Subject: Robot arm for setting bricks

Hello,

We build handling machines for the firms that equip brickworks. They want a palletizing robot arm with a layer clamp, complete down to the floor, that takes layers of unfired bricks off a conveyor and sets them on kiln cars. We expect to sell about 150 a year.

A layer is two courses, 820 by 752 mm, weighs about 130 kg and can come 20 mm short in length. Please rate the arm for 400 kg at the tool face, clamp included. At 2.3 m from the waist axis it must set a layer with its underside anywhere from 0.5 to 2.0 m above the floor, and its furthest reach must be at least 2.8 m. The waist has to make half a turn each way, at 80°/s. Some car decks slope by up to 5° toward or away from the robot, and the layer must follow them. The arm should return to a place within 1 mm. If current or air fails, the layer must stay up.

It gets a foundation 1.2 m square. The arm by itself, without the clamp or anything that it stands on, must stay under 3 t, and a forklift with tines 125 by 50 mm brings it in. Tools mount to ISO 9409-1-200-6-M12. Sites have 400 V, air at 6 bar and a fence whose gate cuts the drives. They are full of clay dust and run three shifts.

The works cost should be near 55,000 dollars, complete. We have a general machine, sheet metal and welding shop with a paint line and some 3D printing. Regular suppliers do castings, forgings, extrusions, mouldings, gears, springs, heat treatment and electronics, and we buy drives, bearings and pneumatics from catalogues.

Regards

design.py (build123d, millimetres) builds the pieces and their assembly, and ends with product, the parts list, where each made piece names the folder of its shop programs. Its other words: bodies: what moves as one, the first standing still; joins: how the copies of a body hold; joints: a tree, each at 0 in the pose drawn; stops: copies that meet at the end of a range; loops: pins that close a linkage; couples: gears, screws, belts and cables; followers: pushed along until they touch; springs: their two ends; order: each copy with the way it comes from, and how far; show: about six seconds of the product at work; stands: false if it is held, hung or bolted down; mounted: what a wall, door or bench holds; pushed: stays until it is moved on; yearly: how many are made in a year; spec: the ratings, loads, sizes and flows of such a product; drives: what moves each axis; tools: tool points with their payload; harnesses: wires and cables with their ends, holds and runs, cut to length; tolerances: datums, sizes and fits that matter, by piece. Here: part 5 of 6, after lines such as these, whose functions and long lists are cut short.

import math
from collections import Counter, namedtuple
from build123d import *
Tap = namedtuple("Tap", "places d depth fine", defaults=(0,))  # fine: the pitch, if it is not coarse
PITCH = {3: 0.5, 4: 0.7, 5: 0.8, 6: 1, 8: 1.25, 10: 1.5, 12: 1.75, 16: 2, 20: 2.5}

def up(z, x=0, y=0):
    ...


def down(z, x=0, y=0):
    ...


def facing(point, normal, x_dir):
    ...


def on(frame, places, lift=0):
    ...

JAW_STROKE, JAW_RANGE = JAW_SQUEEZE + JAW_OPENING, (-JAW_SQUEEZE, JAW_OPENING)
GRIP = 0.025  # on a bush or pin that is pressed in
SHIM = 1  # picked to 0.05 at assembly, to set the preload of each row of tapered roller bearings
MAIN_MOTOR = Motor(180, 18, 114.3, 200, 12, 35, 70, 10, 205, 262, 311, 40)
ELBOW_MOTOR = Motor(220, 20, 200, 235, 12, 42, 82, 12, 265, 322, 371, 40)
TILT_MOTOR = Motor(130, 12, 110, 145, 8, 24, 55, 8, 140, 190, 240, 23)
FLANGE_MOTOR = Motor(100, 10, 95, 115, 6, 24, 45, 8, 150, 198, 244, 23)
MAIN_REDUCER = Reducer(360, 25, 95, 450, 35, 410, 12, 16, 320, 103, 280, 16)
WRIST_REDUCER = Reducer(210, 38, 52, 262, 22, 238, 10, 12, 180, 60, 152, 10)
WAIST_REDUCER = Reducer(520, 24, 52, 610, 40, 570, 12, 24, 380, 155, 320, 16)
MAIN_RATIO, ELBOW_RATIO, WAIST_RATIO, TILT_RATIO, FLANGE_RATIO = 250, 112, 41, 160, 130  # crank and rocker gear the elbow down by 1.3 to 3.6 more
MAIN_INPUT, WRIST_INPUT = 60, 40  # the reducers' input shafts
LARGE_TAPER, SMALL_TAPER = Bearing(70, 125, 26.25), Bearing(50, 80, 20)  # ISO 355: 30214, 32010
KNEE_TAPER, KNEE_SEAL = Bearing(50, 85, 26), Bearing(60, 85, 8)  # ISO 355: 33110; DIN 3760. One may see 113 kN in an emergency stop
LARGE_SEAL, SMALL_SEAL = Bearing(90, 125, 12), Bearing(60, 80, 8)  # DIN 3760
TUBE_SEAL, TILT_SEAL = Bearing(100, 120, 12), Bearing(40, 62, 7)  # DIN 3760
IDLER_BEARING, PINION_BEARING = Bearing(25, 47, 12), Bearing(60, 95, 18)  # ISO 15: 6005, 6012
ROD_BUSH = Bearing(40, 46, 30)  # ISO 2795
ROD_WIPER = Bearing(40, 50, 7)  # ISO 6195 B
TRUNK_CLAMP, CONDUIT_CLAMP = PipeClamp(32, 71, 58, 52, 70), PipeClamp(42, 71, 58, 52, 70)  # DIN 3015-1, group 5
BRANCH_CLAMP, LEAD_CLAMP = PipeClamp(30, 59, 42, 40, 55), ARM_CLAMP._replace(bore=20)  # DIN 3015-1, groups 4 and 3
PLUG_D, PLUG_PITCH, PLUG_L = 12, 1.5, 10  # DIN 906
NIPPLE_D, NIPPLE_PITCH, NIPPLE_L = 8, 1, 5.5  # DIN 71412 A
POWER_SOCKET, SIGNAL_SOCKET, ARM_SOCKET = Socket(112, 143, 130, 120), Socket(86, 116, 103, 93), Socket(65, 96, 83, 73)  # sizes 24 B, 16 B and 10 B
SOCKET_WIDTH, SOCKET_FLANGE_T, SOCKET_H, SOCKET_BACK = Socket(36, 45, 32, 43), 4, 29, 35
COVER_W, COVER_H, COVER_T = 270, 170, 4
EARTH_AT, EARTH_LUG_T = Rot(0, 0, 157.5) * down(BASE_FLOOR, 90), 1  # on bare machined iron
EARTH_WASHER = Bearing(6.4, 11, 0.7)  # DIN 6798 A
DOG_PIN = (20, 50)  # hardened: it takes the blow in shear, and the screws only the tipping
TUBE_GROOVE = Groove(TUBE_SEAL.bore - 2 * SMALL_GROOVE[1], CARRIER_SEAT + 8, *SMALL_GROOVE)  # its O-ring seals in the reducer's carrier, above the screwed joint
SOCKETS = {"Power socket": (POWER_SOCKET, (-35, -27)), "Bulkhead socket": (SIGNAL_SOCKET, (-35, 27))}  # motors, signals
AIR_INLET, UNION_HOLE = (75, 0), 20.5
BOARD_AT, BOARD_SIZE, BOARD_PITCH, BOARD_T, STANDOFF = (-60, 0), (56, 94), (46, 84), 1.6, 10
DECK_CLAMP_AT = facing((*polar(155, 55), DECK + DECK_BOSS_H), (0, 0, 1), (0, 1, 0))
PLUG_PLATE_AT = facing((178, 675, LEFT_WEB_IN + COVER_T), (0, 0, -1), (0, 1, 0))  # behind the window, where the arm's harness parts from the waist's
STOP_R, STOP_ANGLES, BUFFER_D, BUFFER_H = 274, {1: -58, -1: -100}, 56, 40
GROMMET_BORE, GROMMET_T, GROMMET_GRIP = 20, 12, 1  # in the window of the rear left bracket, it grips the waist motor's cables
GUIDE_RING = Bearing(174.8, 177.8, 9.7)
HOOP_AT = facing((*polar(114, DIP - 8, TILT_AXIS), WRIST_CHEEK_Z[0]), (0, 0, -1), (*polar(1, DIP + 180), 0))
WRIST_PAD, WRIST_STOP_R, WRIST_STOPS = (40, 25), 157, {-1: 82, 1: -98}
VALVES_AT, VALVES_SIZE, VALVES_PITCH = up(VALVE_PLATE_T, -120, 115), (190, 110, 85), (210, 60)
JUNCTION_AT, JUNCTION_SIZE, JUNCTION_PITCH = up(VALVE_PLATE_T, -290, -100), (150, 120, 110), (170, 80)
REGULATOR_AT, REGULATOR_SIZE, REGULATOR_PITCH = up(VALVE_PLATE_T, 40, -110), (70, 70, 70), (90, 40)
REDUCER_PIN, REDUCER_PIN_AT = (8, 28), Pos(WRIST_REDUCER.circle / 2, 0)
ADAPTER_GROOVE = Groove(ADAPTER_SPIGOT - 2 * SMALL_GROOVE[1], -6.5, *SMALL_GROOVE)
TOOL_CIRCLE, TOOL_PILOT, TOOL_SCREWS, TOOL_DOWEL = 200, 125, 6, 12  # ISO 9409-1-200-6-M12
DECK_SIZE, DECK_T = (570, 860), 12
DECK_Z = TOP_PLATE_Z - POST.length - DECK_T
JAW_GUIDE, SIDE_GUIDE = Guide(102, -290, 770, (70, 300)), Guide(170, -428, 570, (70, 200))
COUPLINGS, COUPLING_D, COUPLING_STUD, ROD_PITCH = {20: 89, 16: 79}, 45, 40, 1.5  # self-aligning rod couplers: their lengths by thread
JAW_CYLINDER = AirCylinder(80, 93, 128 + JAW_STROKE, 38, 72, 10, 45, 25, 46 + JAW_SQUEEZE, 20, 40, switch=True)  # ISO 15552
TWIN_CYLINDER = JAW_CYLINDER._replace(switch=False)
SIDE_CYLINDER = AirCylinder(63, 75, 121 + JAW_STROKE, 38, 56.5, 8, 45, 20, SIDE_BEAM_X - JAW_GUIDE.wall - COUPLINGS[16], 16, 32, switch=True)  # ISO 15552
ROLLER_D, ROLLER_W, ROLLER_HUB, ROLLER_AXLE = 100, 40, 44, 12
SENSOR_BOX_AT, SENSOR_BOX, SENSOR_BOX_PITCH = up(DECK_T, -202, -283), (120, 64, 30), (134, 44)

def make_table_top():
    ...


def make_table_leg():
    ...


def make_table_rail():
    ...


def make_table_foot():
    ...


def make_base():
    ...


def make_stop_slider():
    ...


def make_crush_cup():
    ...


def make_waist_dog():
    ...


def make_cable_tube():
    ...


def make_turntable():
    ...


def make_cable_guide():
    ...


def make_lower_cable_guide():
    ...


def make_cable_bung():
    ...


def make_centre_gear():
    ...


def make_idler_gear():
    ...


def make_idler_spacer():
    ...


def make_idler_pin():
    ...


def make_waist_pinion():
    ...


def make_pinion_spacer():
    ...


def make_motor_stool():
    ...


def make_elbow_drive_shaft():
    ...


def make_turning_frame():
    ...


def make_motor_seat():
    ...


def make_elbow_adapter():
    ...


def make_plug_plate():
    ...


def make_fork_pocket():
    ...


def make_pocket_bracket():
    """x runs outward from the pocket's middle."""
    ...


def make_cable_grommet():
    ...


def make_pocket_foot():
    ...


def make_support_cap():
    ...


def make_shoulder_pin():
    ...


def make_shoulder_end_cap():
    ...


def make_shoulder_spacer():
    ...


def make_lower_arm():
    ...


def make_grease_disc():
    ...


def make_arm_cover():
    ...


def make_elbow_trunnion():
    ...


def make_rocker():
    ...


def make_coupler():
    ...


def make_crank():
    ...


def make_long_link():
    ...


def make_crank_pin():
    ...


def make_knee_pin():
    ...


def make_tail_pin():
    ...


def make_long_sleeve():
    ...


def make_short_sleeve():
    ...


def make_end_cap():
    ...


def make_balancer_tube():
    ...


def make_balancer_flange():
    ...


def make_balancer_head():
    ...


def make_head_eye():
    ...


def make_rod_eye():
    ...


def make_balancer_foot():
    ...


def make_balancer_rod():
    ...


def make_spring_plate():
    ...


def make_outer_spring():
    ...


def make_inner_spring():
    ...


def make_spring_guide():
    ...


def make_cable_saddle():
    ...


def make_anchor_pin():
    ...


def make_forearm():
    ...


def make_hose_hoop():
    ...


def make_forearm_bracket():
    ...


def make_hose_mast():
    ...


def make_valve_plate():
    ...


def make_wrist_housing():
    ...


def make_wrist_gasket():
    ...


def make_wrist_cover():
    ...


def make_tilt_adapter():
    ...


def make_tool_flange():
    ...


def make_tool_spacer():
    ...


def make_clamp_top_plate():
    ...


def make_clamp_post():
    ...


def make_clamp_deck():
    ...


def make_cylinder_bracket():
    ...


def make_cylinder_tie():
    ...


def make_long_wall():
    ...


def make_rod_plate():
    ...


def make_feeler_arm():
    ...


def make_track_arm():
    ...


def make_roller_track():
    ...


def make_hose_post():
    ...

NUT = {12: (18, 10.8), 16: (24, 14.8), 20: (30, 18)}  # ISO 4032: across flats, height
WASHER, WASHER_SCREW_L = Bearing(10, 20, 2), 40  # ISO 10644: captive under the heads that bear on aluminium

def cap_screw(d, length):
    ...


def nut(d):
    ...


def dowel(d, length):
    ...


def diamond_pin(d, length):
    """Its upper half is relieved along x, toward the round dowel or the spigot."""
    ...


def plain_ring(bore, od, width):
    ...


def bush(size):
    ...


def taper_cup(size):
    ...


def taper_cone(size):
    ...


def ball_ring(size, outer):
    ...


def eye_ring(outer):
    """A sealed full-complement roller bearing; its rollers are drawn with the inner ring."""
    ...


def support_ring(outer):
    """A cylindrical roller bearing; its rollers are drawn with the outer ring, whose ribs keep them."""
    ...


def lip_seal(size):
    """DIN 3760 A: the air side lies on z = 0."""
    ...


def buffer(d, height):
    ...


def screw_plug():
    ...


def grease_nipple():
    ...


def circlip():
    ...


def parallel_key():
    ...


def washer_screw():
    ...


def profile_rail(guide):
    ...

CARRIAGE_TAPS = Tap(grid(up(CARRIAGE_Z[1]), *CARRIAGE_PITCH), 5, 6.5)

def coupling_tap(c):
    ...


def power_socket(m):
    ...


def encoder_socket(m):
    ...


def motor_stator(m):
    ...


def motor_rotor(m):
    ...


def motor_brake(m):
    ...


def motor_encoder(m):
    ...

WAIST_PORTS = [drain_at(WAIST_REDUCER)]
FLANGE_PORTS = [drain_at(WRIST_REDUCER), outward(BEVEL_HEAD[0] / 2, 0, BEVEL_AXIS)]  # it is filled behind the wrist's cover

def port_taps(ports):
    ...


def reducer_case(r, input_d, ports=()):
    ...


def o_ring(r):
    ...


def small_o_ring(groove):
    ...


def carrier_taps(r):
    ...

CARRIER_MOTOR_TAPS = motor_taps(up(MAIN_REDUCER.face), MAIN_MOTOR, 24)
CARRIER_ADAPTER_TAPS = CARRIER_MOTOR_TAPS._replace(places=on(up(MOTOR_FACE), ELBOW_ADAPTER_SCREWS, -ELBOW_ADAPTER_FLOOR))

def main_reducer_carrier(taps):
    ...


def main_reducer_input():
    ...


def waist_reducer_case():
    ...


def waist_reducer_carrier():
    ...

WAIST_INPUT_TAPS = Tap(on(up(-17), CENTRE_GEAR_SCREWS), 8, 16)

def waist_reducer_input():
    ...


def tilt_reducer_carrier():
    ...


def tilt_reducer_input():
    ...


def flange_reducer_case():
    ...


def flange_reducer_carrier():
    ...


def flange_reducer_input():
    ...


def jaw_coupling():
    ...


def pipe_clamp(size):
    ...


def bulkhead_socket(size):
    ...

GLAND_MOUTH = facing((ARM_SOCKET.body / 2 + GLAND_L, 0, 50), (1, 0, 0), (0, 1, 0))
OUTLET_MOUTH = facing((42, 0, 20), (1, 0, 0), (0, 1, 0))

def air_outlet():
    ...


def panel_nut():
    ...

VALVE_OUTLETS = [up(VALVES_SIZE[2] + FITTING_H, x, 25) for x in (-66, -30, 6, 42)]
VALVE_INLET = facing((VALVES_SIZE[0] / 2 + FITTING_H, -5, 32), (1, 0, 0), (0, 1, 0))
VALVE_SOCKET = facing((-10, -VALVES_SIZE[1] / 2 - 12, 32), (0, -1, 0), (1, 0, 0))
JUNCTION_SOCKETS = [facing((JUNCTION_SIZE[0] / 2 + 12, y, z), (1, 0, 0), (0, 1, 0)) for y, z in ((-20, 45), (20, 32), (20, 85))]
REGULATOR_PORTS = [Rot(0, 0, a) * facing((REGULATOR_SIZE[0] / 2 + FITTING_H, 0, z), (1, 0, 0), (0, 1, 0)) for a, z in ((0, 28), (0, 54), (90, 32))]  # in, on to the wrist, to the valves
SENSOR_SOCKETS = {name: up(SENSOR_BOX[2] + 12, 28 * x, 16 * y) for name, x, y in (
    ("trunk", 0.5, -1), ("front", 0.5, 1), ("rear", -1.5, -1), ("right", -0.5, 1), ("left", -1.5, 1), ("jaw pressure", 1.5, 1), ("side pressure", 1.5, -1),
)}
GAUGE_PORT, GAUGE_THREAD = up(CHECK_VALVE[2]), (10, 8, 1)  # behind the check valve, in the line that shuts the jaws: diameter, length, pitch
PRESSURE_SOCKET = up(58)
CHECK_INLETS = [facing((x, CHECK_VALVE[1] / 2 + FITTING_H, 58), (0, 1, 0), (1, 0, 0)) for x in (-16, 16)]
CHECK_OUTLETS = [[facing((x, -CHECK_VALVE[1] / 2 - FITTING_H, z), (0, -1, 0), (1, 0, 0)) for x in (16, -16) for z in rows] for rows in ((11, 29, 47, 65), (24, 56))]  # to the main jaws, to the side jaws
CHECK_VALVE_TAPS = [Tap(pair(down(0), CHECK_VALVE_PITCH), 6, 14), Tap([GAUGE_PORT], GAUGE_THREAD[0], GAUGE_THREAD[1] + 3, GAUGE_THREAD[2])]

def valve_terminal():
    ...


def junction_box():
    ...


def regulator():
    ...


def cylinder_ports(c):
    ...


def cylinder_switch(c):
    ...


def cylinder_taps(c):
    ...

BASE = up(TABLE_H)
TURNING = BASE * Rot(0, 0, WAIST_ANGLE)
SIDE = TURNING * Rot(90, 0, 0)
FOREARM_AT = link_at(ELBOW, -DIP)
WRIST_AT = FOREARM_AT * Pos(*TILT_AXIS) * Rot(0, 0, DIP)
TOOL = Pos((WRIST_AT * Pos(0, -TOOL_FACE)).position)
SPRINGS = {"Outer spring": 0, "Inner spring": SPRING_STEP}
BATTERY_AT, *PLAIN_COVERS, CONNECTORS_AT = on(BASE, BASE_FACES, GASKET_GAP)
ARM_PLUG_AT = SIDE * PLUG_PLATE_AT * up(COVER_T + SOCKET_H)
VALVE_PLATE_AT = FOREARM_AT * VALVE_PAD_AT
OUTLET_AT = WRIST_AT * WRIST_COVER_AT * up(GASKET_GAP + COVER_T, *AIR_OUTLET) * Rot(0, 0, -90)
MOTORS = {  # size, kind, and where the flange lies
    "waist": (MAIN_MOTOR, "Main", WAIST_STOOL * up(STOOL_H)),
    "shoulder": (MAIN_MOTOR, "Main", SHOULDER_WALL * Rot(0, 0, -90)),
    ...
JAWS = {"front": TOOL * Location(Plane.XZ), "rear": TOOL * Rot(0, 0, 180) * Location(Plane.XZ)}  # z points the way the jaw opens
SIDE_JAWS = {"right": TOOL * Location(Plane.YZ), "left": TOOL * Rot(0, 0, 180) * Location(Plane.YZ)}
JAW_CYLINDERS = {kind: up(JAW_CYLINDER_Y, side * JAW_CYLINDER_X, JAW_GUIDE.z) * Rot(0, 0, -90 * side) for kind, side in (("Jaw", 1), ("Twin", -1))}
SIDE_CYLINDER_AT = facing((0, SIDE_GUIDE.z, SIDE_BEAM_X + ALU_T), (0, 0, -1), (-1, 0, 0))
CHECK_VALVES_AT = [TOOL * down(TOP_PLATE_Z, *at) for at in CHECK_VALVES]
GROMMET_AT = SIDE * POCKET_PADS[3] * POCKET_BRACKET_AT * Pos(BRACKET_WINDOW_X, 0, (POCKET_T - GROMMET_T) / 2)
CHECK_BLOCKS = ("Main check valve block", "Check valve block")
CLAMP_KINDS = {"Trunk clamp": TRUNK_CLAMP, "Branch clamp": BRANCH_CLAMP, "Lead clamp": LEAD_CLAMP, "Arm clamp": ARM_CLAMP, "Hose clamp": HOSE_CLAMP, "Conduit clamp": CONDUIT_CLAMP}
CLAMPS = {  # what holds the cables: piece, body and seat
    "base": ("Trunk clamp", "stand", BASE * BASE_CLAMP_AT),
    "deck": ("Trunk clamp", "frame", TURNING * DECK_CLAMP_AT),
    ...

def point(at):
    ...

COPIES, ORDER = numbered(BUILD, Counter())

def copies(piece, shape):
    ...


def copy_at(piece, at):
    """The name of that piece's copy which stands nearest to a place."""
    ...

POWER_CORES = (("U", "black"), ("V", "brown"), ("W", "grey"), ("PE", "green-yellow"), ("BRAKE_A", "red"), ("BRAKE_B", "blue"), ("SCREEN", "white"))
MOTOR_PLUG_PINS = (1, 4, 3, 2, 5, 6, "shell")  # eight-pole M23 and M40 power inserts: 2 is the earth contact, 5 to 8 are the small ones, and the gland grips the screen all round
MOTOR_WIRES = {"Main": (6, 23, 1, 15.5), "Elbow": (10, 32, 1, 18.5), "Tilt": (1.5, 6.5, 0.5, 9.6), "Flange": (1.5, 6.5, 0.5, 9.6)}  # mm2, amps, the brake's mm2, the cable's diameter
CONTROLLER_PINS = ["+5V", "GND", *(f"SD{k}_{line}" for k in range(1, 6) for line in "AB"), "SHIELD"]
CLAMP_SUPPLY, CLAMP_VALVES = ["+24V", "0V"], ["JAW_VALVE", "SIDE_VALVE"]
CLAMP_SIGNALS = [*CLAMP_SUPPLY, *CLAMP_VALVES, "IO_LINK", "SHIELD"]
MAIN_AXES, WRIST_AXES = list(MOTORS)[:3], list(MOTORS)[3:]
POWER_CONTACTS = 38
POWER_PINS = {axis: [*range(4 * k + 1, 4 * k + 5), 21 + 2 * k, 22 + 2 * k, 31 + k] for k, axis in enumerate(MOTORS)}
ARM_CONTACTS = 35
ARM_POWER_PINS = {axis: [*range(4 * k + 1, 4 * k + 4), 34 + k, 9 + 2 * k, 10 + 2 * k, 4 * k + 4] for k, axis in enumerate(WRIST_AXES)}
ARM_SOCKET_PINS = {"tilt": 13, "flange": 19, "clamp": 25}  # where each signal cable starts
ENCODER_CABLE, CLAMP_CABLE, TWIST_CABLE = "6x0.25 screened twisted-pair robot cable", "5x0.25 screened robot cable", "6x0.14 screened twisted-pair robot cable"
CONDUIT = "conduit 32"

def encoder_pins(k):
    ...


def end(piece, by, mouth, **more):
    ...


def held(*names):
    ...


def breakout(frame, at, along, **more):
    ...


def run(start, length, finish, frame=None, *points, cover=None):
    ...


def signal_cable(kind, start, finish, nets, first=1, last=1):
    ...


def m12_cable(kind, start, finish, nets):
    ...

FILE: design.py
def motor_cores(axis):
    """Net, its name where the jacket ends, mm2, colour and amps of each."""
    k, (mm2, amps, brake, _) = list(MOTORS).index(axis) + 1, MOTOR_WIRES[MOTORS[axis][1]]
    sizes = [(mm2, amps)] * 3 + [(mm2, 0), (brake, 1.3), (brake, 1.3), (brake, 0)]
    return [(net if net == "PE" else f"{net}{k}", f"{net}{k}", size, colour, load) for (net, colour), (size, load) in zip(POWER_CORES, sizes)]


def motor_wires(axis):
    return [[net, f"power.{pin}", f"jackets.{core}", f"{mm2} mm2 flex PTFE 600 V {colour}", amps] for pin, (net, core, mm2, colour, amps) in zip(POWER_PINS[axis], motor_cores(axis))]


def motor_cable(axis, start, finish, last, first=None):
    mm2, _, brake, d = MOTOR_WIRES[MOTORS[axis][1]]
    cores = [[net, str(first[k]) if first else core, str(last[k]), f"{colour} {size} mm2", amps] for k, (net, core, size, colour, amps) in enumerate(motor_cores(axis))]
    return {"kind": f"4x{mm2} + 2x{brake} screened robot cable 600 V", "d": d, "from": start, "to": finish, "cores": cores}


def hose(start, finish, d=10):
    return {"kind": f"blue PU hose {d}x{d - 3}", "d": d, "from": start, "to": finish}


def motor_end(axis, part, by, socket):
    size, kind, at = MOTORS[axis]
    return end(f"{kind} motor {part}", by, at * socket(size)) | {"on": copy_at(f"{kind} motor {part}", at)}


def motor_ends(axes):
    return {f"{axis} {use}": motor_end(axis, *plug) for axis in axes for use, plug in (("power", ("brake", f"M{MOTORS[axis][0].plug} 8", power_socket)), ("encoder", ("encoder", "M17 8", encoder_socket)))}

def socket_back(plate_, socket, at, contacts, amps, mm2):
    """The crimp inserts of a bulkhead socket, from behind its plate."""
    return end(plate_, f"heavy-duty {contacts}", at * down(COVER_T - SOCKET_BACK), drawn=f"{socket}-1", amps=amps, mm2=mm2, fitted_in_place=True)


REGULATOR_ENDS = [end("Pressure regulator", "fitting", VALVE_PLATE_AT * REGULATOR_AT * p) for p in REGULATOR_PORTS]
JUNCTION_ENDS = [end("Junction box", by, VALVE_PLATE_AT * JUNCTION_AT * p) for by, p in zip(("M12 8", "M12 4", "M12 5"), JUNCTION_SOCKETS)]
SENSOR_ENDS = {name: end("Sensor box", "M12 5" if name == "trunk" else "M12 4", TOOL * up(DECK_Z) * SENSOR_BOX_AT * p, keyed="labels") for name, p in SENSOR_SOCKETS.items()}

WAIST_HARNESS = {
    "name": "Waist",
    "after": "@plug plate",  # the split clamps are closed over it, but each is drawn as one piece and fitted first
    "ends": {
        "power": socket_back("Connector plate", "Power socket", CONNECTORS_AT * Pos(*SOCKETS["Power socket"][1]), POWER_CONTACTS, 40, 10),
        "signals": socket_back("Connector plate", "Bulkhead socket", CONNECTORS_AT * Pos(*SOCKETS["Bulkhead socket"][1]), 24, 10, 2.5),
        "arm": socket_back("Plug plate", "Arm socket", SIDE * PLUG_PLATE_AT, ARM_CONTACTS, 16, 2.5),
        "jackets": breakout(TURNING * DECK_CLAMP_AT, (0, -45, TRUNK_CLAMP.height / 2), (0, -1, 0), by="strip", body="frame"),
        "earth": end("Earth screw", "ring M6", BASE * EARTH_AT * facing((0, 0, EARTH_WASHER.width), (1, 0, 0), (0, 0, 1))),
        "air": end("Air inlet", "fitting", CONNECTORS_AT * down(COVER_T - SOCKET_BACK, *AIR_INLET)),
        **{f"board {k}": {"board": "Battery board-1", "ref": f"J{k}", "keyed": "numbered sleeves"} for k in range(1, 7)},
        **motor_ends(MAIN_AXES),
    },
    "holds": {
        **held("base", "deck", "pit", "motors", "cheek"),
        "sockets": breakout(BASE, (-180, 105, 100), (1.4, 1, 0)),
        "encoders": breakout(BASE, (-140, -275, 105), (-3, 2, 0)),
        "bracket": breakout(GROMMET_AT, (0, 0, GROMMET_T / 2), (0, 0, 1), by="Cable grommet-1"),
    },
    "runs": [
        run("power", 205, "sockets", cover="ties"),
        run("power", 400, "earth", BASE, (-270, 60, 130), (-200, 85, 170)),
        run("signals", 205, "sockets"),
        run("air", 275, "sockets"),
        *[run(f"board {k}", 135 + 3 * abs(k - 3), "encoders") for k in range(1, 6)],
        run("board 6", 150, "encoders"),
        run("encoders", 540, "sockets", BASE, (-240, -190, 130), (-295, -80, 140), (-270, 25, 125), cover="ties"),  # with slack to lift the cover away and change the cell
        run("sockets", 226, "base", cover="ties"),
        run("base", 1680, "deck", BASE, (170, 170, 100), (250, 0, 60), (180, -190, 30), (20, -260, 20), (-70, -170, 20), (-25, -55, 40), (0, 0, 140), (0, 0, 380), (10, 0, 500), (70, -25, 560)),
        run("deck", 45, "jackets"),
        run("jackets", 650, "pit", TURNING, (230, 90, 540), (280, -5, 520), (265, -110, 508), (200, -195, 502), (105, -245, 502), cover="ties"),
        run("pit", 630, "motors", SIDE, (-95, 505, 220), (-190, 502, 175), (-290, 515, 185), (-340, 590, 240), (-300, 670, 285), cover="ties"),
        run("motors", 665, "elbow power", SIDE, (-155, 835, 320), (-95, 850, 410), (-55, 830, 510), (-5, 835, 610), (25, 880, 705)),
        run("motors", 700, "elbow encoder", SIDE, (-150, 835, 350), (-80, 850, 540), (-25, 880, 730)),
        run("motors", 480, "cheek", SIDE, (-135, 820, 305), (-25, 850, 315), (85, 870, 300), cover="ties"),
        run("cheek", 520, "shoulder power", SIDE, (340, 850, 340), (460, 850, 470)),
        run("cheek", 580, "shoulder encoder", SIDE, (340, 870, 370), (450, 880, 530)),
        run("jackets", 970, "bracket", TURNING, (235, 95, 560), (280, 0, 565), (265, -85, 610), (205, -90, 685), (155, -15, 740), (130, 90, 740), (130, 195, 712), (100, 290, 712), cover="ties"),
        run("bracket", 335, "waist power", TURNING, (-90, 370, 770), (-120, 450, 840)),
        run("bracket", 410, "waist encoder", TURNING, (-80, 350, 810), (-130, 420, 910)),
        run("jackets", 430, "arm", TURNING, (225, 140, 575), (290, 105, 620), (250, 55, 665), (185, 95, 675), cover="ties"),
    ],
    "wires": [["PE", f"power.{POWER_CONTACTS}", "earth.1", "10 mm2 green-yellow"], *[wire for axis in MOTORS for wire in motor_wires(axis)]],
    "cables": [
        *[motor_cable(axis, "jackets", f"{axis} power", MOTOR_PLUG_PINS) for axis in MAIN_AXES],
        *[motor_cable(axis, "jackets", "arm", pins) for axis, pins in ARM_POWER_PINS.items()],
        signal_cable("13x0.25 screened twisted-pair cable", "signals", "board 6", CONTROLLER_PINS),
        *[signal_cable(TWIST_CABLE, f"board {k}", "arm" if axis in WRIST_AXES else f"{axis} encoder", encoder_pins(k), last=ARM_SOCKET_PINS.get(axis, 1)) for k, axis in enumerate(MOTORS, 1)],
        signal_cable(TWIST_CABLE, "signals", "arm", CLAMP_SIGNALS, len(CONTROLLER_PINS) + 1, ARM_SOCKET_PINS["clamp"]),
        hose("air", "arm"),
    ],
}
ARM_HARNESS = {
    "name": "Arm",
    "after": "Hose clamp-1",
    "ends": {
        "frame": end("Arm socket", f"heavy-duty {ARM_CONTACTS}", ARM_PLUG_AT * GLAND_MOUTH, drawn="Arm plug-1", amps=16, mm2=2.5),
        **motor_ends(WRIST_AXES),
        "junction": JUNCTION_ENDS[0],
        "regulator": REGULATOR_ENDS[0],
        "wrist air": REGULATOR_ENDS[1],
        "outlet": end("Air outlet", "fitting", OUTLET_AT * OUTLET_MOUTH),
    },
    "holds": {
        **held(*list(CLAMPS)[5:-2]),
        "valves": breakout(FOREARM_AT, (20, 372, -90), (0.7, 0.4, 0.6), body="forearm"),
        "slot": breakout(FOREARM_AT, (140, 322, 0), (0.8, -0.6, 0), body="forearm"),
        "wrist motors": breakout(WRIST_AT, (-190, -215, 170), (0, 0.2, 1), body="wrist"),
    },
    "runs": [
        run("frame", 124, "riser", cover="grey sleeve"),
        run("riser", 900, "saddle 1", SIDE, (220, 1000, -370), (230, 1200, -440), (320, 1400, -390), cover="grey sleeve"),
        run("saddle 1", 340, "saddle 2", cover="sleeve"),
        run("saddle 2", 245, "saddle 3", cover="sleeve"),
        run("saddle 3", 680, "elbow", FOREARM_AT, (-200, -100, -340), (-230, 60, -240), (-140, 190, -140), cover="grey sleeve"),
        run("elbow", 140, "valves"),
        run("valves", 450, "regulator", FOREARM_AT, (60, 400, 20), (-40, 380, 110)),
        run("valves", 660, "junction", FOREARM_AT, (30, 410, 0), (-100, 390, 20), (-330, 380, 40)),
        run("valves", 170, "slot"),
        run("wrist air", 400, "slot", FOREARM_AT, (0, 400, 60)),
        run("slot", 1610, "nose", FOREARM_AT, (320, 240, 0), (1150, 240, 30), (1315, 330, 0), (1360, 365, -110), (1400, 315, -190), cover="grey sleeve"),
        run("nose", 376, "housing", WRIST_AT, (-20, 20, -205), (-15, -90, -205), cover="grey sleeve"),
        run("housing", 530, "wrist motors", WRIST_AT, (-100, -300, -175), (-185, -290, -80), (-190, -250, 50), cover="grey sleeve"),
        run("housing", 315, "hose", WRIST_AT, (-20, -275, -185), (50, -230, -155)),
        run("hose", 255, "outlet", WRIST_AT, (205, -90, -115), (215, -95, -50)),
        *[run("wrist motors", length, plug) for plug, length in (("tilt power", 230), ("tilt encoder", 290), ("flange power", 190), ("flange encoder", 245))],
    ],
    "cables": [
        *[motor_cable(axis, "frame", f"{axis} power", MOTOR_PLUG_PINS, pins) for axis, pins in ARM_POWER_PINS.items()],
        *[signal_cable(ENCODER_CABLE, "frame", f"{axis} encoder", encoder_pins(k), ARM_SOCKET_PINS[axis]) for k, axis in enumerate(WRIST_AXES, len(MAIN_AXES) + 1)],
        signal_cable(CLAMP_CABLE, "frame", "junction", CLAMP_SIGNALS, ARM_SOCKET_PINS["clamp"]),
        hose("frame", "regulator"),
        hose("wrist air", "outlet"),
    ],
}
HOSE_PACK = {
    "name": "Hose pack",
    "ends": {
        **{f"valve {k}": end("Valve terminal", "fitting", VALVE_PLATE_AT * VALVES_AT * p) for k, p in enumerate(VALVE_OUTLETS)},
        **{f"check {k}": end(CHECK_BLOCKS[k // 2], "fitting", CHECK_VALVES_AT[k // 2] * CHECK_INLETS[k % 2]) for k in range(4)},
        "junction": JUNCTION_ENDS[2],
        "sensors": SENSOR_ENDS["trunk"],
    },
    "holds": {**held("mast", "post"), "hoop": breakout(FOREARM_AT * HOOP_AT, (128, 0, 78), (0, 1, 0), by="Hose hoop-1")},  # the hoop only guides the conduit, which slides and turns in it
    "runs": [
        *[run(f"valve {k}", 410 - 38 * k, "mast") for k in range(4)],
        run("junction", 465, "mast", VALVE_PLATE_AT, (-100, -40, 170)),
        run("mast", 1850, "hoop", FOREARM_AT, (76, 480, -175), (374, 400, -205), (761, 350, -230), (1154, 330, -245), (1450, 290, -255), cover=CONDUIT),
        run("hoop", 2400, "post", TOOL, (310, 60, 150), (330, 250, 0), (380, 180, -200), (400, -120, -270), (400, -380, -150), (380, -440, 130), (240, -410, 210), cover=CONDUIT),
        *[run("post", 455 - 32 * k, f"check {k}", TOOL, (120, -440, -180), (30 * k - 40, -380, -160)) for k in range(4)],
        run("post", 485, "sensors", TOOL, (100, -450, -160), (-80, -350, -60)),
    ],
    "cables": [*[hose(f"valve {k}", f"check {k}") for k in range(4)], m12_cable("3x0.34 robot cable", "junction", "sensors", [*CLAMP_SUPPLY, "IO_LINK"])],
}


def single(name, start, finish, cable, length, *way):
    return {"name": name, "ends": {"a": start, "b": finish}, "runs": [run("a", length, "b", *way)], "cables": [cable]}


HOSE_LENGTHS = {"front jaw": (650, 600), "front twin": (540, 500), "rear jaw": (600, 525), "rear twin": (690, 620), "right jaw": (580, 645), "left jaw": (660, 730)}


def sensor_lead(name, cylinder, side, y, lengths, before, after):
    """From a jaw's position sensor to the sensor box, tied to the deck's edge on its way."""
    return {
        "name": f"{name} sensor lead",
        "ends": {"a": SENSOR_ENDS[name], "b": cylinder},
        "holds": {"edge": breakout(TOOL, (side * (DECK_SIZE[0] / 2 - 15), y, DECK_Z + DECK_T + 2), (0, 1, 0), tie="Clamp deck-1")},
        "runs": [run("a", lengths[0], "edge", TOOL, *before), run("edge", lengths[1], "b", TOOL, after)],
        "cables": [m12_cable("4x0.14 robot cable", "a", "b", [*CLAMP_SUPPLY, *(f"{name.upper()}_{state}" for state in ("GRIPPED", "OPEN"))])],
    }


def sensor_leads():
    front, rear = (end("Jaw cylinder body", "lead", at * JAW_CYLINDERS["Jaw"] * cylinder_switch(JAW_CYLINDER)) for at in JAWS.values())
    right, left = (end("Side cylinder body", "lead", at * SIDE_CYLINDER_AT * cylinder_switch(SIDE_CYLINDER)) for at in SIDE_JAWS.values())
    yield sensor_lead("front", front, 1, -105, (660, 300), [(-110, -280, -70), (230, -270, -185), (275, -190, -192)], (340, -70, -230))
    yield sensor_lead("rear", rear, -1, -60, (350, 335), [(-265, -270, -70), (-272, -170, -180)], (-335, 120, -230))
    yield sensor_lead("right", right, 1, -60, (740, 365), [(-130, -260, -55), (215, -240, -185), (252, -150, -192)], (340, 25, -205))
    yield sensor_lead("left", left, -1, -105, (290, 340), [(-262, -225, -70)], (-340, -20, -215))
    for name, at, length in zip(("jaw pressure", "side pressure"), CHECK_VALVES_AT, (480, 540)):
        switch, x = end("Pressure switch", "M12 4", at * GAUGE_PORT * PRESSURE_SOCKET, keyed="labels"), (TOOL.inverse() * at).position.X
        cable = m12_cable("3x0.14 cable", "a", "b", [*CLAMP_SUPPLY, name.upper().replace(" ", "_")])
        yield single(f"{name} lead", SENSOR_ENDS[name], switch, cable, length, TOOL, (-105, -275, -80), (0.8 * x, -260, -200), (x, -235, -305))


def clamp_lines():
    """Two hoses from a check valve to each cylinder."""
    for k, (name, at) in enumerate(JAWS.items()):
        way = 1 - 2 * k
        for (kind, place), x in zip(JAW_CYLINDERS.items(), (way, -way)):
            for n, port in enumerate(on(at * place, cylinder_ports(JAW_CYLINDER))):
                row, y = (n, 3 - n)[k], (TOOL.inverse() * port).position.Y
                valve = end(CHECK_BLOCKS[0], "fitting", CHECK_VALVES_AT[0] * CHECK_OUTLETS[0][2 - 2 * x + row])
                yield single(f"{name} {kind.lower()} hose {n + 1}", valve, end(f"{kind} cylinder body", "fitting", port), hose("a", "b", 8), HOSE_LENGTHS[f"{name} {kind.lower()}"][n], TOOL, (200 * x, 25 * row - 70, -105 - 15 * row), (350 * x, 0.7 * y, -200))
    for k, (name, at) in enumerate(SIDE_JAWS.items()):
        x = 1 - 2 * k
        for n, port in enumerate(cylinder_ports(SIDE_CYLINDER)):
            valve = end(CHECK_BLOCKS[1], "fitting", CHECK_VALVES_AT[1] * CHECK_OUTLETS[1][2 * k + n])
            yield single(f"{name} jaw hose {n + 1}", valve, end("Side cylinder body", "fitting", at * SIDE_CYLINDER_AT * port), hose("a", "b", 8), HOSE_LENGTHS[f"{name} jaw"][n], TOOL, (160 * x, -10, -165 - 15 * n), ((340 + 90 * n) * x, 0, -210))


HARNESSES = [
    WAIST_HARNESS,
    ARM_HARNESS,
    single("Valve air", REGULATOR_ENDS[2], end("Valve terminal", "fitting", VALVE_PLATE_AT * VALVES_AT * VALVE_INLET), hose("a", "b"), 200),
    single("Valve lead", JUNCTION_ENDS[1], end("Valve terminal", "M12 4", VALVE_PLATE_AT * VALVES_AT * VALVE_SOCKET), m12_cable("3x0.34 cable", "a", "b", [None, "0V", *CLAMP_VALVES]), 110),
    *clamp_lines(),
    *sensor_leads(),
    HOSE_PACK,
]


# ------------------------------------------------------------------ what the pieces are
CREAM, GREY, BLACK = "#e3e4d3 paint", "#b4b7b2 paint", "#1f2023 paint"
BLACK_SCREWS = ("M10x50", "M12x30", "M12x40", "M12x60", "M12x70", "M12x90", "M12x120", "M16x65", "M20x60")
# Class 12.9, as the reducers' screw rings carry the torque by friction: M10 to 74, M12 to 129 and M16 to 319 N m, in aluminium M10 to 45.
STRONG_SCREWS = ("M10x30", "M10x40", "M10x50", "M10x150", "M12x55", "M12x60", "M12x90", "M16x55")
IRON, STEEL, STRONG_STEEL, ALLOY = "ductile iron", "mild steel S235", "structural steel S355", "alloy steel 42CrMo4"
MADE = {
    (IRON, CREAM): ["Base", "Turntable", "Turning frame", "Support cap", "Lower arm", "Rocker", "Crank", "Coupler", "Long link", "Forearm", "Wrist housing"],
    (STEEL, GREY): ["Table top", "Table leg", "Table rail", "Table foot"],
    (STEEL, CREAM): [
        "Base cover", "Connector plate", "Fork pocket", "Pocket bracket", "Pocket foot", "Arm cover", "Wrist cover", "Valve plate",
        "Balancer tube", "Balancer foot", "Balancer flange", "Balancer head", "Head eye", "Rod eye", "Cable saddle", "Battery cover",
        "Forearm cover", "Plug plate", "Crush cup", "Forearm bracket",
    ],
    (STEEL, BLACK): [
        "Hose mast", "Clamp top plate", "Clamp post", "Clamp deck", "Hose post", "Cylinder bracket", "Cylinder tie", "Track arm", "Roller track", "Jaw tie", "Side ledge",
    ],
    (STEEL, "steel"): ["Grease disc"],
    (STRONG_STEEL, CREAM): ["Hose hoop", "Waist dog", "Stop slider"],
    (STRONG_STEEL, "chrome"): ["Balancer rod"],
    ("aluminium 6061-T6", BLACK): [
        "Left jaw plate", "Middle jaw plate", "Right jaw plate", "Side jaw", "Long wall", "Cross wall",
        "Right jaw cheek", "Left jaw cheek", "Right side cheek", "Left side cheek", "Jaw beam", "Side beam", "Roller lug",
    ],
    ("steel C45", "blackened steel"): ["Cable tube", "Shoulder spacer", "Shoulder end cap", "Long sleeve", "Short sleeve", "End cap", "Spring plate", "Idler spacer", "Pinion spacer"],
    ("steel C45", CREAM): ["Tool flange"],
    (ALLOY, "blackened steel"): ["Idler pin", "Elbow drive shaft", "Elbow trunnion", "Anchor pin"],
    (ALLOY, CREAM): ["Shoulder pin", "Crank pin", "Knee pin", "Tail pin"],
    (ALLOY, "steel"): ["Centre gear", "Idler gear", "Waist pinion"],
    ("aluminium 6061-T6", CREAM): ["Motor stool", "Motor seat", "Tilt adapter", "Elbow adapter"],
    ("aluminium 6061-T6", "aluminium"): ["Tool spacer", "Rod plate", "Feeler arm"],
    ("acetal (POM)", "black plastic"): ["Cable guide", "Lower cable guide", "Spring guide"],
    ("foam", "black rubber"): ["Jaw pad", "Side pad", "Base gasket", "Wrist gasket", "Cable bung"],
    ("rubber", "black rubber"): ["Cable grommet"],
    ("spring steel", "blackened steel"): list(SPRINGS),
    ("FR4", "green"): ["Battery board"],
}


def threads(*taps):
    return [{"male": False, "d": t.d, "pitch": t.fine or PITCH[t.d], "from": point(p), "to": point(p * up(-t.depth))} for t in taps for p in t.places]


def stud(d, z0, z1, pitch=0):
    return [{"male": True, "d": d, "pitch": pitch or PITCH[d], "from": [0, 0, z0], "to": [0, 0, z1]}]


def bought(name, material, finish, grams, thread=None):
    return {"bought": name, "material": material, "finish": finish, "grams": grams, **({"threads": thread} if thread else {})}


def servo(kind, rating, *grams):
    """Its rated torque holds up to the speed at which it gives its power; above that it runs only for the length of a move."""
    name = f"AC servo motor 400 V {rating}, multi-turn absolute encoder"
    return {f"{kind} motor {part}": bought(name, "steel", "steel" if part == "rotor" else "#17181c paint", g) for part, g in zip(("stator", "rotor", "brake", "encoder"), grams)}


def cycloidal(kind, name, size, case, carrier, shaft, *input_taps, ports=(), for_motor=()):
    return {
        f"{kind} reducer case": bought(name, "steel", CREAM, case, threads(port_taps(ports))),
        f"{kind} O-ring": bought(name, "rubber NBR", "black rubber", round(size.body / 26)),
        f"{kind} reducer carrier": bought(name, "steel", "steel", carrier, threads(carrier_taps(size), *for_motor)),
        f"{kind} reducer input": bought(name, "steel", "steel", shaft, threads(*input_taps)),
    }


def air_cylinder(kind, size, force, body, piston):
    name = f"ISO 15552 air cylinder {size.bore} x {JAW_STROKE}, with fittings{' and a position sensor over the whole stroke, with two taught outputs' if size.switch else ''}, {force} N at 6 bar"
    return {
        f"{kind} cylinder body": bought(name, "aluminium", "anodised aluminium", body, threads(cylinder_taps(size))),
        f"{kind} cylinder rod": bought(name, "steel", "chrome", piston, stud(size.thread, size.reach, size.reach + size.stud, ROD_PITCH)),
    }


def coupler_for(c, grams):
    length = COUPLINGS[c.thread]
    return bought(f"self-aligning rod coupler M{c.thread}x{ROD_PITCH} with lock nut", "steel", "zinc steel", grams, threads(coupling_tap(c)) + stud(c.thread, length, length + COUPLING_STUD, ROD_PITCH))


def sized(kind, size):
    return f"{kind} {size.bore} x {size.od} x {size.width}"


def bought_screw(size):
    grade, bright = (" 12.9", "zinc flake steel") if size in STRONG_SCREWS else ("", "zinc steel")
    return {"bought": f"ISO4762 {size}{grade} thread lock", "finish": "blackened steel" if size in BLACK_SCREWS else bright}


def rings(name, parts):
    return {piece: bought(name, "bearing steel 100Cr6", "ground steel", grams) for piece, grams in parts.items()}


WHEEL = f"wheel {ROLLER_D} x {ROLLER_W}, soft polyurethane tread, two sealed ball bearings, 350 kg"
ARM_CONNECTOR = "heavy-duty connector set, size 10 B: bulkhead housing and side-entry hood with locking levers; 8-pole 16 A, 25-pole 4 A and pneumatic modules in a metal frame with two first-make earth contacts"
PIECES = {
    **{name: {"folder": name.lower().replace(" ", "_"), "material": material, "finish": finish} for (material, finish), names in MADE.items() for name in names},
    "Type plate": {"folder": "arm_cover", "material": STEEL, "finish": "#7d8087 paint"},
    # The whole arm shakes and reverses, so every screw but the earth screw goes in with medium thread lock.
    "Earth screw": {"bought": "ISO4762 M6x12", "finish": "zinc steel"},
    **{c.piece: bought_screw(c.piece[6:]) for c in COPIES if c.piece.startswith("Screw")},
    "Earth lock washer": bought("serrated lock washer DIN 6798 A 6.4", "spring steel", "zinc steel", 0.4),
    "Nut M16": {"bought": "ISO4032 M16"},
    "Nut M12": {"bought": "ISO4032 M12"},
    "Washer screw": bought(f"socket head screw with captive washer M10x{WASHER_SCREW_L}, ISO 10644, 8.8, thread lock", "steel", "zinc steel", 36, stud(WASHER.bore, -WASHER.width, -WASHER_SCREW_L)),
    **{f"Nut M{d}x{ROD_PITCH}": bought(f"fine-pitch hexagon nut M{d}x{ROD_PITCH}, ISO 8673, thread lock", "steel", "zinc steel", grams, threads(Tap([up(NUT[d][1])], d, NUT[d][1], ROD_PITCH))) for d, grams in ((16, 35), (20, 66))},
    "Frame dowel": {"bought": "ISO2338 16x40"},
    "Diamond pin": bought("diamond dowel pin 16 x 40, hardened and ground, press-fit shank p6", "tool steel", "ground steel", 52),
    "Tool dowel": {"bought": "ISO2338 12x24"},
    "Dog pin": bought("dowel pin ISO 8734 20 m6 x 50, hardened and ground", "bearing steel 100Cr6", "ground steel", 122),
    "Reducer pin": bought("diamond dowel pin 8 x 28, hardened and ground, press-fit shank p6", "tool steel", "ground steel", 9),
    "Large shim": bought("shim pack DIN 988 70 x 90, 1 mm nominal", "steel", "steel", 19),
    "Small shim": bought("laminated shim 13 x 48, 1 mm nominal, peeled in 0.05 steps", "steel", "steel", 13),
    "Idler washer": bought("large washer ISO7093 M10", "steel", "zinc steel", 12),
    "Parallel key": bought("parallel key DIN6885 A 10 x 8 x 32, steel C45", "steel C45", "bright steel", 19),
    "Flange coupling": bought("backlash-free jaw coupling size 24, short keyed hubs, bores 24, 60 N m, for 0.1 mm and 0.9 degrees out of line", "aluminium", "aluminium", 260),
    "Grease plug": bought("taper screw plug DIN906 M12x1.5 with thread sealant, hexagon socket 6", STEEL, "zinc steel", 7, stud(PLUG_D, 0, -PLUG_L, PLUG_PITCH)),
    "Grease nipple": bought("grease nipple M8x1, DIN 71412 A, straight", "steel", "zinc steel", 4.4, stud(NIPPLE_D, 0, -NIPPLE_L, NIPPLE_PITCH)),
    "Circlip": bought("shaft circlip DIN 471 60 x 2, groove 57 x 2.15", "spring steel", "blackened steel", 13) | {"flexible": True},
    "Tube O-ring": bought("O-ring 94.92 x 2.62, NBR", "rubber NBR", "black rubber", 2),
    "Adapter O-ring": bought("O-ring 195 x 2.62, NBR", "rubber NBR", "black rubber", 4),
    "Roller": bought(WHEEL, "polyurethane rubber", "#b9a67c rubber", 520),
    "Roller hub": bought(WHEEL, "steel", "steel", 110),
    **{name: bought(f"profile rail size 20, {guide.length} long, hardened and ground", "bearing steel 100Cr6", "ground steel", round(2.2 * guide.length)) for name, guide in (("Jaw rail", JAW_GUIDE), ("Side rail", SIDE_GUIDE))},
    "Carriage": bought("ball carriage for profile rail size 20, 17.8 kN, with double seals, scrapers and lubricant store", "bearing steel 100Cr6", "steel", 330, threads(CARRIAGE_TAPS)),
    "Jaw rod coupler": coupler_for(JAW_CYLINDER, 720),
    "Side rod coupler": coupler_for(SIDE_CYLINDER, 580),
    "Standoff": bought("male-female hexagon standoff M3 x 10 + 4, 5.5 across flats, brass", "brass", "brass", 2.2, stud(3, 0, -COVER_T) + threads(Tap([up(STANDOFF)], 3, 6))),
    **servo("Main", "7 kW, 45 N m to 1500 rpm, peak 110 N m, 3000 rpm at most, 24 V brake 90 N m", 20000, 9000, 5000, 1000),
    **servo("Elbow", "15 kW, 32 A, 95 N m to 1500 rpm, peak 240 N m, 3000 rpm at most, 24 V brake 125 N m", 37000, 18500, 7500, 1200),
    **servo("Tilt", "2.5 kW, 12 N m, peak 36 N m, 3000 rpm, 24 V brake 20 N m", 7000, 3000, 1900, 600),
    **servo("Flange", "2.5 kW, 8 N m, peak 24 N m, 4500 rpm, 24 V brake 12 N m", 4600, 2000, 1100, 400),
    **cycloidal("Waist", f"hollow cycloidal reducer {WAIST_RATIO}:1, 9000 N m, with main bearings for 44 kN m", WAIST_REDUCER, 90000, 105000, 6000, WAIST_INPUT_TAPS, ports=WAIST_PORTS),
    **cycloidal("Main", f"two-stage cycloidal reducer {MAIN_RATIO}:1, 9000 N m, with main bearings for 15 kN m", MAIN_REDUCER, 38000, 72000, 3000, for_motor=[CARRIER_MOTOR_TAPS]),
    **cycloidal("Elbow", f"two-stage cycloidal reducer {ELBOW_RATIO}:1, 9000 N m, with main bearings for 15 kN m", MAIN_REDUCER, 38000, 72000, 3000, for_motor=[CARRIER_ADAPTER_TAPS]),
    **cycloidal("Tilt", f"two-stage cycloidal reducer {TILT_RATIO}:1, 1600 N m, with main bearings for 4 kN m", WRIST_REDUCER, 9000, 17000, 1700),
    **cycloidal("Flange", f"right-angle cycloidal reducer {FLANGE_RATIO}:1, 1600 N m, with main bearings for 4 kN m", WRIST_REDUCER, 14000, 17000, 1200, ports=FLANGE_PORTS),
    **rings("taper roller bearing 30214, 70 x 125 x 26.25", {"Large bearing cup": 412, "Large bearing cone": 838}),
    **rings("taper roller bearing 32010, 50 x 80 x 20", {"Small bearing cup": 130, "Small bearing cone": 240}),
    **rings("taper roller bearing 33110, 50 x 85 x 26, 122 kN static", {"Knee bearing cup": 210, "Knee bearing cone": 380}),
    **rings("cylindrical roller bearing NU 214 C3, 70 x 125 x 24, 137 kN static", {"Support bearing outer ring": 845, "Support bearing inner ring": 305}),

    **rings("sealed deep groove ball bearing 6012-2RS, 60 x 95 x 18", {"Pinion bearing outer ring": 270, "Pinion bearing inner ring": 150}),
    **{f"Idler bearing {part} ring": {"bought": "BEARING 6005"} for part in ("outer", "inner")},
    **{f"{kind} lip seal": bought(sized("rotary shaft seal", size) + ", type A, nbr", "rubber", "black rubber", grams) for kind, size, grams in (("Large", LARGE_SEAL, 130), ("Small", SMALL_SEAL, 39), ("Knee", KNEE_SEAL, 50), ("Tube", TUBE_SEAL, 90), ("Tilt", TILT_SEAL, 26))},
    **rings("sealed full-complement cylindrical roller bearing NNF 5010, 50 x 80 x 40, with grease groove, 151 kN static", {"Eye bearing outer ring": 330, "Eye bearing inner ring": 430}),
    "Rod bush": bought(sized("oil-filled sintered bronze bush ISO 2795", ROD_BUSH), "bronze", "bronze", 105),
    "Rod wiper": bought(sized("rod wiper with metal case", ROD_WIPER) + ", nbr", "rubber", "black rubber", 9),
    "Guide ring": bought("split piston guide ring 175 x 178 x 9.7, PTFE with bronze", "PTFE", "#6b5636 plastic", 40) | {"flexible": True},
    "Shoulder buffer": bought(f"urethane stop buffer {BUFFER_D} x {BUFFER_H}, M10 stud", "rubber", "#d9a21e rubber", 150, stud(10, 0, -20)),
    "Wrist buffer": bought(f"urethane stop buffer {WRIST_PAD[0]} x {WRIST_PAD[1]}, M10 stud", "rubber", "#d9a21e rubber", 60, stud(10, 0, -20)),
    **{name: bought(f"split cable clamp DIN 3015 with cover plate, {size.bore} mm", "PP", "#c9cabd plastic" if size is not CONDUIT_CLAMP else "black plastic", 2 * size.bore) for name, size in CLAMP_KINDS.items()},
    "Power socket": bought("heavy-duty connector, size 24 B bulkhead housing: four 3-pole 40 A, one 8-pole 16 A and one 17-pole 10 A crimp modules, earth on the frame", "aluminium", "grey paint", 420),
    "Bulkhead socket": bought("heavy-duty connector, size 16 B bulkhead housing with two 12-pole 10 A crimp modules", "aluminium", "grey paint", 290),
    "Arm socket": bought(ARM_CONNECTOR, "aluminium", "grey paint", 240),
    "Arm plug": bought(ARM_CONNECTOR, "aluminium", "grey paint", 330),
    "Air inlet": bought("push-in bulkhead union M20x1, 10 mm tube", "brass", "nickel", 55, stud(20, 0, -SOCKET_BACK, 1)),
    "Air outlet": bought("self-closing air coupler M20x1 with push-in elbow, 10 mm tube", "brass", "nickel", 90, stud(20, 0, -12, 1)),
    "Panel nut": bought("panel nut M20x1", "brass", "nickel", 9, threads(Tap([up(6)], 20, 6, 1))),
    "Valve terminal": bought("valve terminal, two 5/2 solenoid valves 24 V 1.5 W with spring return, three spare places, silencers, 10 mm fittings", "aluminium", "#3a3d42 paint", 3200),
    "Junction box": bought("junction box IP65 with terminals and M12 sockets", "aluminium", "#c4c7c4 paint", 1400),
    "Pressure regulator": bought("pressure regulator G3/8 with gauge, 10 bar, with reverse flow when its supply is vented", "aluminium", "#2a2c30 paint", 800),
    "Sensor box": bought("IO-Link input hub IP67, 24 V, six M12 ports of two inputs each", "PA6", "black plastic", 260),
    "Pressure switch": bought("pressure switch 1 to 10 bar, set to 5 bar, 24 V, M10x1, M12 socket", "brass", "nickel", 90, stud(GAUGE_THREAD[0], 0, -GAUGE_THREAD[1], GAUGE_THREAD[2])),
    "Check valve block": bought("twin pilot check valve with distributor, G3/8", "aluminium", "aluminium", 750, threads(*CHECK_VALVE_TAPS)),
    "Main check valve block": bought("twin pilot check valve with fourfold distributor, G3/8", "aluminium", "aluminium", 800, threads(*CHECK_VALVE_TAPS)),
    **air_cylinder("Jaw", JAW_CYLINDER, 3016, 2100, 1000),
    **air_cylinder("Twin", TWIN_CYLINDER, 3016, 2100, 1000),
    **air_cylinder("Side", SIDE_CYLINDER, 1870, 1300, 700),
}

if __name__ == "__main__":
    assembly = Compound(children=[
        *copies("Table top", make_table_top()),  # Table top
        *copies("Table leg", make_table_leg()),  # Table leg
        *copies("Table rail", make_table_rail()),  # Table rail
        *copies("Table foot", make_table_foot()),  # Table foot
        *copies("Turntable", make_turntable()),  # Turntable
        *copies("Idler gear", make_idler_gear()),  # Idler gear
        *copies("Idler bearing outer ring", ball_ring(IDLER_BEARING, outer=True)),  # Idler bearing outer ring
        *copies("Idler bearing inner ring", ball_ring(IDLER_BEARING, outer=False)),  # Idler bearing inner ring
        *copies("Idler spacer", make_idler_spacer()),  # Idler spacer
        *copies("Idler pin", make_idler_pin()),  # Idler pin
        *copies("Screw M6x20", cap_screw(6, 20)),  # Screw M6x20
        *copies("Idler washer", plain_ring(10.5, 30, 2.5)),  # Idler washer
        *copies("Screw M10x20", cap_screw(10, 20)),  # Screw M10x20
        *copies("Waist reducer case", waist_reducer_case()),  # Waist reducer case
        *copies("Waist O-ring", o_ring(WAIST_REDUCER)),  # Waist O-ring
        *copies("Waist reducer carrier", waist_reducer_carrier()),  # Waist reducer carrier
        *copies("Waist reducer input", waist_reducer_input()),  # Waist reducer input
        *copies("Grease plug", screw_plug()),  # Grease plug
        *copies("Centre gear", make_centre_gear()),  # Centre gear
        *copies("Screw M8x30", cap_screw(8, 30)),  # Screw M8x30
        *copies("Screw M12x60", cap_screw(12, 60)),  # Screw M12x60
        *copies("Waist dog", make_waist_dog()),  # Waist dog
        *copies("Dog pin", dowel(DOG_PIN[0] + GRIP, DOG_PIN[1])),  # Dog pin
        *copies("Screw M12x90", cap_screw(12, 90)),  # Screw M12x90
        *copies("Base", make_base()),  # Base
        *copies("Stop slider", make_stop_slider()),  # Stop slider
        *copies("Crush cup", make_crush_cup()),  # Crush cup
        *copies("Screw M10x140", cap_screw(10, 140)),  # Screw M10x140
        *copies("Anchor pin", make_anchor_pin()),  # Anchor pin
        *copies("Screw M16x55", cap_screw(16, 55)),  # Screw M16x55
        *copies("Tube lip seal", lip_seal(TUBE_SEAL)),  # Tube lip seal
        *copies("Cable tube", make_cable_tube()),  # Cable tube
        *copies("Tube O-ring", small_o_ring(TUBE_GROOVE)),  # Tube O-ring
        *copies("Earth lock washer", plain_ring(*EARTH_WASHER)),  # Earth lock washer
        *copies("Earth screw", cap_screw(6, 12)),  # Earth screw
        *copies("Cable guide", make_cable_guide()),  # Cable guide
        *copies("Lower cable guide", make_lower_cable_guide()),  # Lower cable guide
        *copies("Cable bung", make_cable_bung()),  # Cable bung
        *copies("Trunk clamp", pipe_clamp(TRUNK_CLAMP)),  # Trunk clamp
        *copies("Screw M6x70", cap_screw(6, 70)),  # Screw M6x70
        *copies("Branch clamp", pipe_clamp(BRANCH_CLAMP)),  # Branch clamp
        *copies("Lead clamp", pipe_clamp(LEAD_CLAMP)),  # Lead clamp
        *copies("Screw M6x55", cap_screw(6, 55)),  # Screw M6x55
        *copies("Screw M6x50", cap_screw(6, 50)),  # Screw M6x50
        *copies("Screw M20x60", cap_screw(20, 60)),  # Screw M20x60
        *copies("Waist pinion", make_waist_pinion()),  # Waist pinion
        *copies("Pinion bearing outer ring", ball_ring(PINION_BEARING, outer=True)),  # Pinion bearing outer ring
        *copies("Pinion bearing inner ring", ball_ring(PINION_BEARING, outer=False)),  # Pinion bearing inner ring
        *copies("Pinion spacer", make_pinion_spacer()),  # Pinion spacer
        *copies("Circlip", circlip()),  # Circlip
        *copies("Motor stool", make_motor_stool()),  # Motor stool
        *copies("Main motor stator", motor_stator(MAIN_MOTOR)),  # Main motor stator
        *copies("Main motor brake", motor_brake(MAIN_MOTOR)),  # Main motor brake
        *copies("Main motor encoder", motor_encoder(MAIN_MOTOR)),  # Main motor encoder
        *copies("Main motor rotor", motor_rotor(MAIN_MOTOR)),  # Main motor rotor
        *copies("Screw M12x120", cap_screw(12, 120)),  # Screw M12x120
        *copies("Frame dowel", dowel(16, 40)),  # Frame dowel
        *copies("Diamond pin", diamond_pin(16, 40)),  # Diamond pin
        *copies("Turning frame", make_turning_frame()),  # Turning frame
        *copies("Screw M16x65", cap_screw(16, 65)),  # Screw M16x65
        *copies("Shoulder buffer", buffer(BUFFER_D, BUFFER_H)),  # Shoulder buffer
        *copies("Plug plate", make_plug_plate()),  # Plug plate
        *copies("Arm socket", bulkhead_socket(ARM_SOCKET)),  # Arm socket
        *copies("Screw M4x8", cap_screw(4, 8)),  # Screw M4x8
        *copies("Screw M6x12", cap_screw(6, 12)),  # Screw M6x12
        *copies("Crank", make_crank()),  # Crank
        *copies("Elbow reducer case", reducer_case(MAIN_REDUCER, MAIN_INPUT)),  # Elbow reducer case
        *copies("Elbow O-ring", o_ring(MAIN_REDUCER)),  # Elbow O-ring
        *copies("Elbow reducer carrier", main_reducer_carrier(CARRIER_ADAPTER_TAPS)),  # Elbow reducer carrier
        *copies("Elbow reducer input", main_reducer_input()),  # Elbow reducer input
        *copies("Small lip seal", lip_seal(SMALL_SEAL)),  # Small lip seal
        *copies("Knee lip seal", lip_seal(KNEE_SEAL)),  # Knee lip seal
        *copies("Screw M12x55", cap_screw(12, 55)),  # Screw M12x55
        *copies("Coupler", make_coupler()),  # Coupler
        *copies("Grease nipple", grease_nipple()),  # Grease nipple
        *copies("Small bearing cup", taper_cup(SMALL_TAPER)),  # Small bearing cup
        *copies("Small bearing cone", taper_cone(SMALL_TAPER)),  # Small bearing cone
        *copies("Knee bearing cup", taper_cup(KNEE_TAPER)),  # Knee bearing cup
        *copies("Knee bearing cone", taper_cone(KNEE_TAPER)),  # Knee bearing cone
        *copies("Short sleeve", make_short_sleeve()),  # Short sleeve
        *copies("Crank pin", make_crank_pin()),  # Crank pin
        *copies("Screw M8x25", cap_screw(8, 25)),  # Screw M8x25
        *copies("Small shim", plain_ring(13, 48, SHIM)),  # Small shim
        *copies("End cap", make_end_cap()),  # End cap
        *copies("Screw M12x30", cap_screw(12, 30)),  # Screw M12x30
        *copies("Lower arm", make_lower_arm()),  # Lower arm
        *copies("Grease disc", make_grease_disc()),  # Grease disc
        *copies("Arm cover", make_arm_cover()),  # Arm cover
        *copies("Type plate", make_arm_cover()),  # Type plate
        *copies("Main reducer case", reducer_case(MAIN_REDUCER, MAIN_INPUT)),  # Main reducer case
        *copies("Main O-ring", o_ring(MAIN_REDUCER)),  # Main O-ring
        *copies("Main reducer carrier", main_reducer_carrier(CARRIER_MOTOR_TAPS)),  # Main reducer carrier
        *copies("Main reducer input", main_reducer_input()),  # Main reducer input
        *copies("Large bearing cup", taper_cup(LARGE_TAPER)),  # Large bearing cup
        *copies("Large bearing cone", taper_cone(LARGE_TAPER)),  # Large bearing cone
        *copies("Large lip seal", lip_seal(LARGE_SEAL)),  # Large lip seal
        *copies("Support bearing outer ring", support_ring(outer=True)),  # Support bearing outer ring
        *copies("Support bearing inner ring", support_ring(outer=False)),  # Support bearing inner ring
        *copies("Shoulder end cap", make_shoulder_end_cap()),  # Shoulder end cap
        *copies("Screw M10x150", cap_screw(10, 150)),  # Screw M10x150
        *copies("Shoulder spacer", make_shoulder_spacer()),  # Shoulder spacer
        *copies("Rocker", make_rocker()),  # Rocker
        *copies("Support cap", make_support_cap()),  # Support cap
        *copies("Screw M12x35", cap_screw(12, 35)),  # Screw M12x35
        *copies("Shoulder pin", make_shoulder_pin()),  # Shoulder pin
        *copies("Large shim", plain_ring(LARGE_TAPER.bore + 0.2, LARGE_SEAL.bore - 0.2, SHIM)),  # Large shim
        *copies("Screw M10x30", cap_screw(10, 30)),  # Screw M10x30
        *copies("Screw M12x40", cap_screw(12, 40)),  # Screw M12x40
        *copies("Motor seat", make_motor_seat()),  # Motor seat
        *copies("Screw M12x70", cap_screw(12, 70)),  # Screw M12x70
        *copies("Elbow drive shaft", make_elbow_drive_shaft()),  # Elbow drive shaft
        *copies("Parallel key", parallel_key()),  # Parallel key
        *copies("Elbow adapter", make_elbow_adapter()),  # Elbow adapter
        *copies("Elbow motor stator", motor_stator(ELBOW_MOTOR)),  # Elbow motor stator
        *copies("Elbow motor brake", motor_brake(ELBOW_MOTOR)),  # Elbow motor brake
        *copies("Elbow motor encoder", motor_encoder(ELBOW_MOTOR)),  # Elbow motor encoder
        *copies("Elbow motor rotor", motor_rotor(ELBOW_MOTOR)),  # Elbow motor rotor
        *copies("Fork pocket", make_fork_pocket()),  # Fork pocket
        *copies("Pocket bracket", make_pocket_bracket()),  # Pocket bracket
        *copies("Pocket foot", make_pocket_foot()),  # Pocket foot
        *copies("Cable grommet", make_cable_grommet()),  # Cable grommet
        *copies("Screw M16x35", cap_screw(16, 35)),  # Screw M16x35
        *copies("Long link", make_long_link()),  # Long link
        *copies("Knee pin", make_knee_pin()),  # Knee pin
        *copies("Long sleeve", make_long_sleeve()),  # Long sleeve
        *copies("Forearm", make_forearm()),  # Forearm
        *copies("Wrist buffer", buffer(*WRIST_PAD)),  # Wrist buffer
        *copies("Elbow trunnion", make_elbow_trunnion()),  # Elbow trunnion
        *copies("Tail pin", make_tail_pin()),  # Tail pin
        *copies("Balancer tube", make_balancer_tube()),  # Balancer tube
        *copies("Balancer foot", make_balancer_foot()),  # Balancer foot
        *copies("Balancer flange", make_balancer_flange()),  # Balancer flange
        *copies("Rod bush", bush(ROD_BUSH)),  # Rod bush
        *copies("Rod wiper", lip_seal(ROD_WIPER)),  # Rod wiper
        *copies("Balancer rod", make_balancer_rod()),  # Balancer rod
        *copies("Rod eye", make_rod_eye()),  # Rod eye
        *copies("Eye bearing outer ring", eye_ring(outer=True)),  # Eye bearing outer ring
        *copies("Eye bearing inner ring", eye_ring(outer=False)),  # Eye bearing inner ring
        *copies("Spring guide", make_spring_guide()),  # Spring guide
        *copies("Outer spring", make_outer_spring()),  # Outer spring
        *copies("Inner spring", make_inner_spring()),  # Inner spring
        *copies("Spring plate", make_spring_plate()),  # Spring plate
        *copies("Guide ring", plain_ring(*GUIDE_RING)),  # Guide ring
        *copies("Balancer head", make_balancer_head()),  # Balancer head
        *copies("Head eye", make_head_eye()),  # Head eye
        *copies("Screw M16x110", cap_screw(16, 110)),  # Screw M16x110
        *copies("Nut M16", nut(16)),  # Nut M16
        *copies("Cable saddle", make_cable_saddle()),  # Cable saddle
        *copies("Wrist housing", make_wrist_housing()),  # Wrist housing
        *copies("Tilt reducer case", reducer_case(WRIST_REDUCER, WRIST_INPUT)),  # Tilt reducer case
        *copies("Tilt O-ring", o_ring(WRIST_REDUCER)),  # Tilt O-ring
        *copies("Tilt reducer carrier", tilt_reducer_carrier()),  # Tilt reducer carrier
        *copies("Tilt reducer input", tilt_reducer_input()),  # Tilt reducer input
        *copies("Flange reducer case", flange_reducer_case()),  # Flange reducer case
        *copies("Flange O-ring", o_ring(WRIST_REDUCER)),  # Flange O-ring
        *copies("Flange reducer carrier", flange_reducer_carrier()),  # Flange reducer carrier
        *copies("Flange reducer input", flange_reducer_input()),  # Flange reducer input
        *copies("Reducer pin", diamond_pin(*REDUCER_PIN)),  # Reducer pin
        *copies("Flange coupling", jaw_coupling()),  # Flange coupling
        *copies("Tilt lip seal", lip_seal(TILT_SEAL)),  # Tilt lip seal
        *copies("Screw M10x40", cap_screw(10, 40)),  # Screw M10x40
        *copies("Tilt adapter", make_tilt_adapter()),  # Tilt adapter
        *copies("Adapter O-ring", small_o_ring(ADAPTER_GROOVE)),  # Adapter O-ring
        *copies("Tilt motor stator", motor_stator(TILT_MOTOR)),  # Tilt motor stator
        *copies("Tilt motor brake", motor_brake(TILT_MOTOR)),  # Tilt motor brake
        *copies("Tilt motor encoder", motor_encoder(TILT_MOTOR)),  # Tilt motor encoder
        *copies("Tilt motor rotor", motor_rotor(TILT_MOTOR)),  # Tilt motor rotor
        *copies("Flange motor stator", motor_stator(FLANGE_MOTOR)),  # Flange motor stator
        *copies("Flange motor brake", motor_brake(FLANGE_MOTOR)),  # Flange motor brake
        *copies("Flange motor encoder", motor_encoder(FLANGE_MOTOR)),  # Flange motor encoder
        *copies("Flange motor rotor", motor_rotor(FLANGE_MOTOR)),  # Flange motor rotor
        *copies("Wrist gasket", make_wrist_gasket()),  # Wrist gasket
        *copies("Wrist cover", make_wrist_cover()),  # Wrist cover
        *copies("Air outlet", air_outlet()),  # Air outlet
        *copies("Panel nut", panel_nut()),  # Panel nut
        *copies("Screw M6x16", cap_screw(6, 16)),  # Screw M6x16
        *copies("Tool flange", make_tool_flange()),  # Tool flange
        *copies("Screw M10x50", cap_screw(10, 50)),  # Screw M10x50
        *copies("Valve plate", make_valve_plate()),  # Valve plate
        *copies("Screw M8x20", cap_screw(8, 20)),  # Screw M8x20
        *copies("Valve terminal", valve_terminal()),  # Valve terminal
        *copies("Junction box", junction_box()),  # Junction box
        *copies("Pressure regulator", regulator()),  # Pressure regulator
        *copies("Hose mast", make_hose_mast()),  # Hose mast
        *copies("Screw M8x16", cap_screw(8, 16)),  # Screw M8x16
        *copies("Hose hoop", make_hose_hoop()),  # Hose hoop
        *copies("Forearm bracket", make_forearm_bracket()),  # Forearm bracket
        *copies("Rod plate", make_rod_plate()),  # Rod plate
        *copies("Feeler arm", make_feeler_arm()),  # Feeler arm
        *copies("Tool dowel", dowel(TOOL_DOWEL, 24)),  # Tool dowel
        *copies("Tool spacer", make_tool_spacer()),  # Tool spacer
        *copies("Clamp deck", make_clamp_deck()),  # Clamp deck
        *copies("Clamp post", make_clamp_post()),  # Clamp post
        *copies("Clamp top plate", make_clamp_top_plate()),  # Clamp top plate
        *copies("Hose post", make_hose_post()),  # Hose post
        *copies("Cylinder bracket", make_cylinder_bracket()),  # Cylinder bracket
        *copies("Track arm", make_track_arm()),  # Track arm
        *copies("Roller track", make_roller_track()),  # Roller track
        *copies("Cylinder tie", make_cylinder_tie()),  # Cylinder tie
        *copies("Long wall", make_long_wall()),  # Long wall
        *copies("Jaw rail", profile_rail(JAW_GUIDE)),  # Jaw rail
        *copies("Screw M5x20", cap_screw(5, 20)),  # Screw M5x20
        *copies("Washer screw", washer_screw()),  # Washer screw
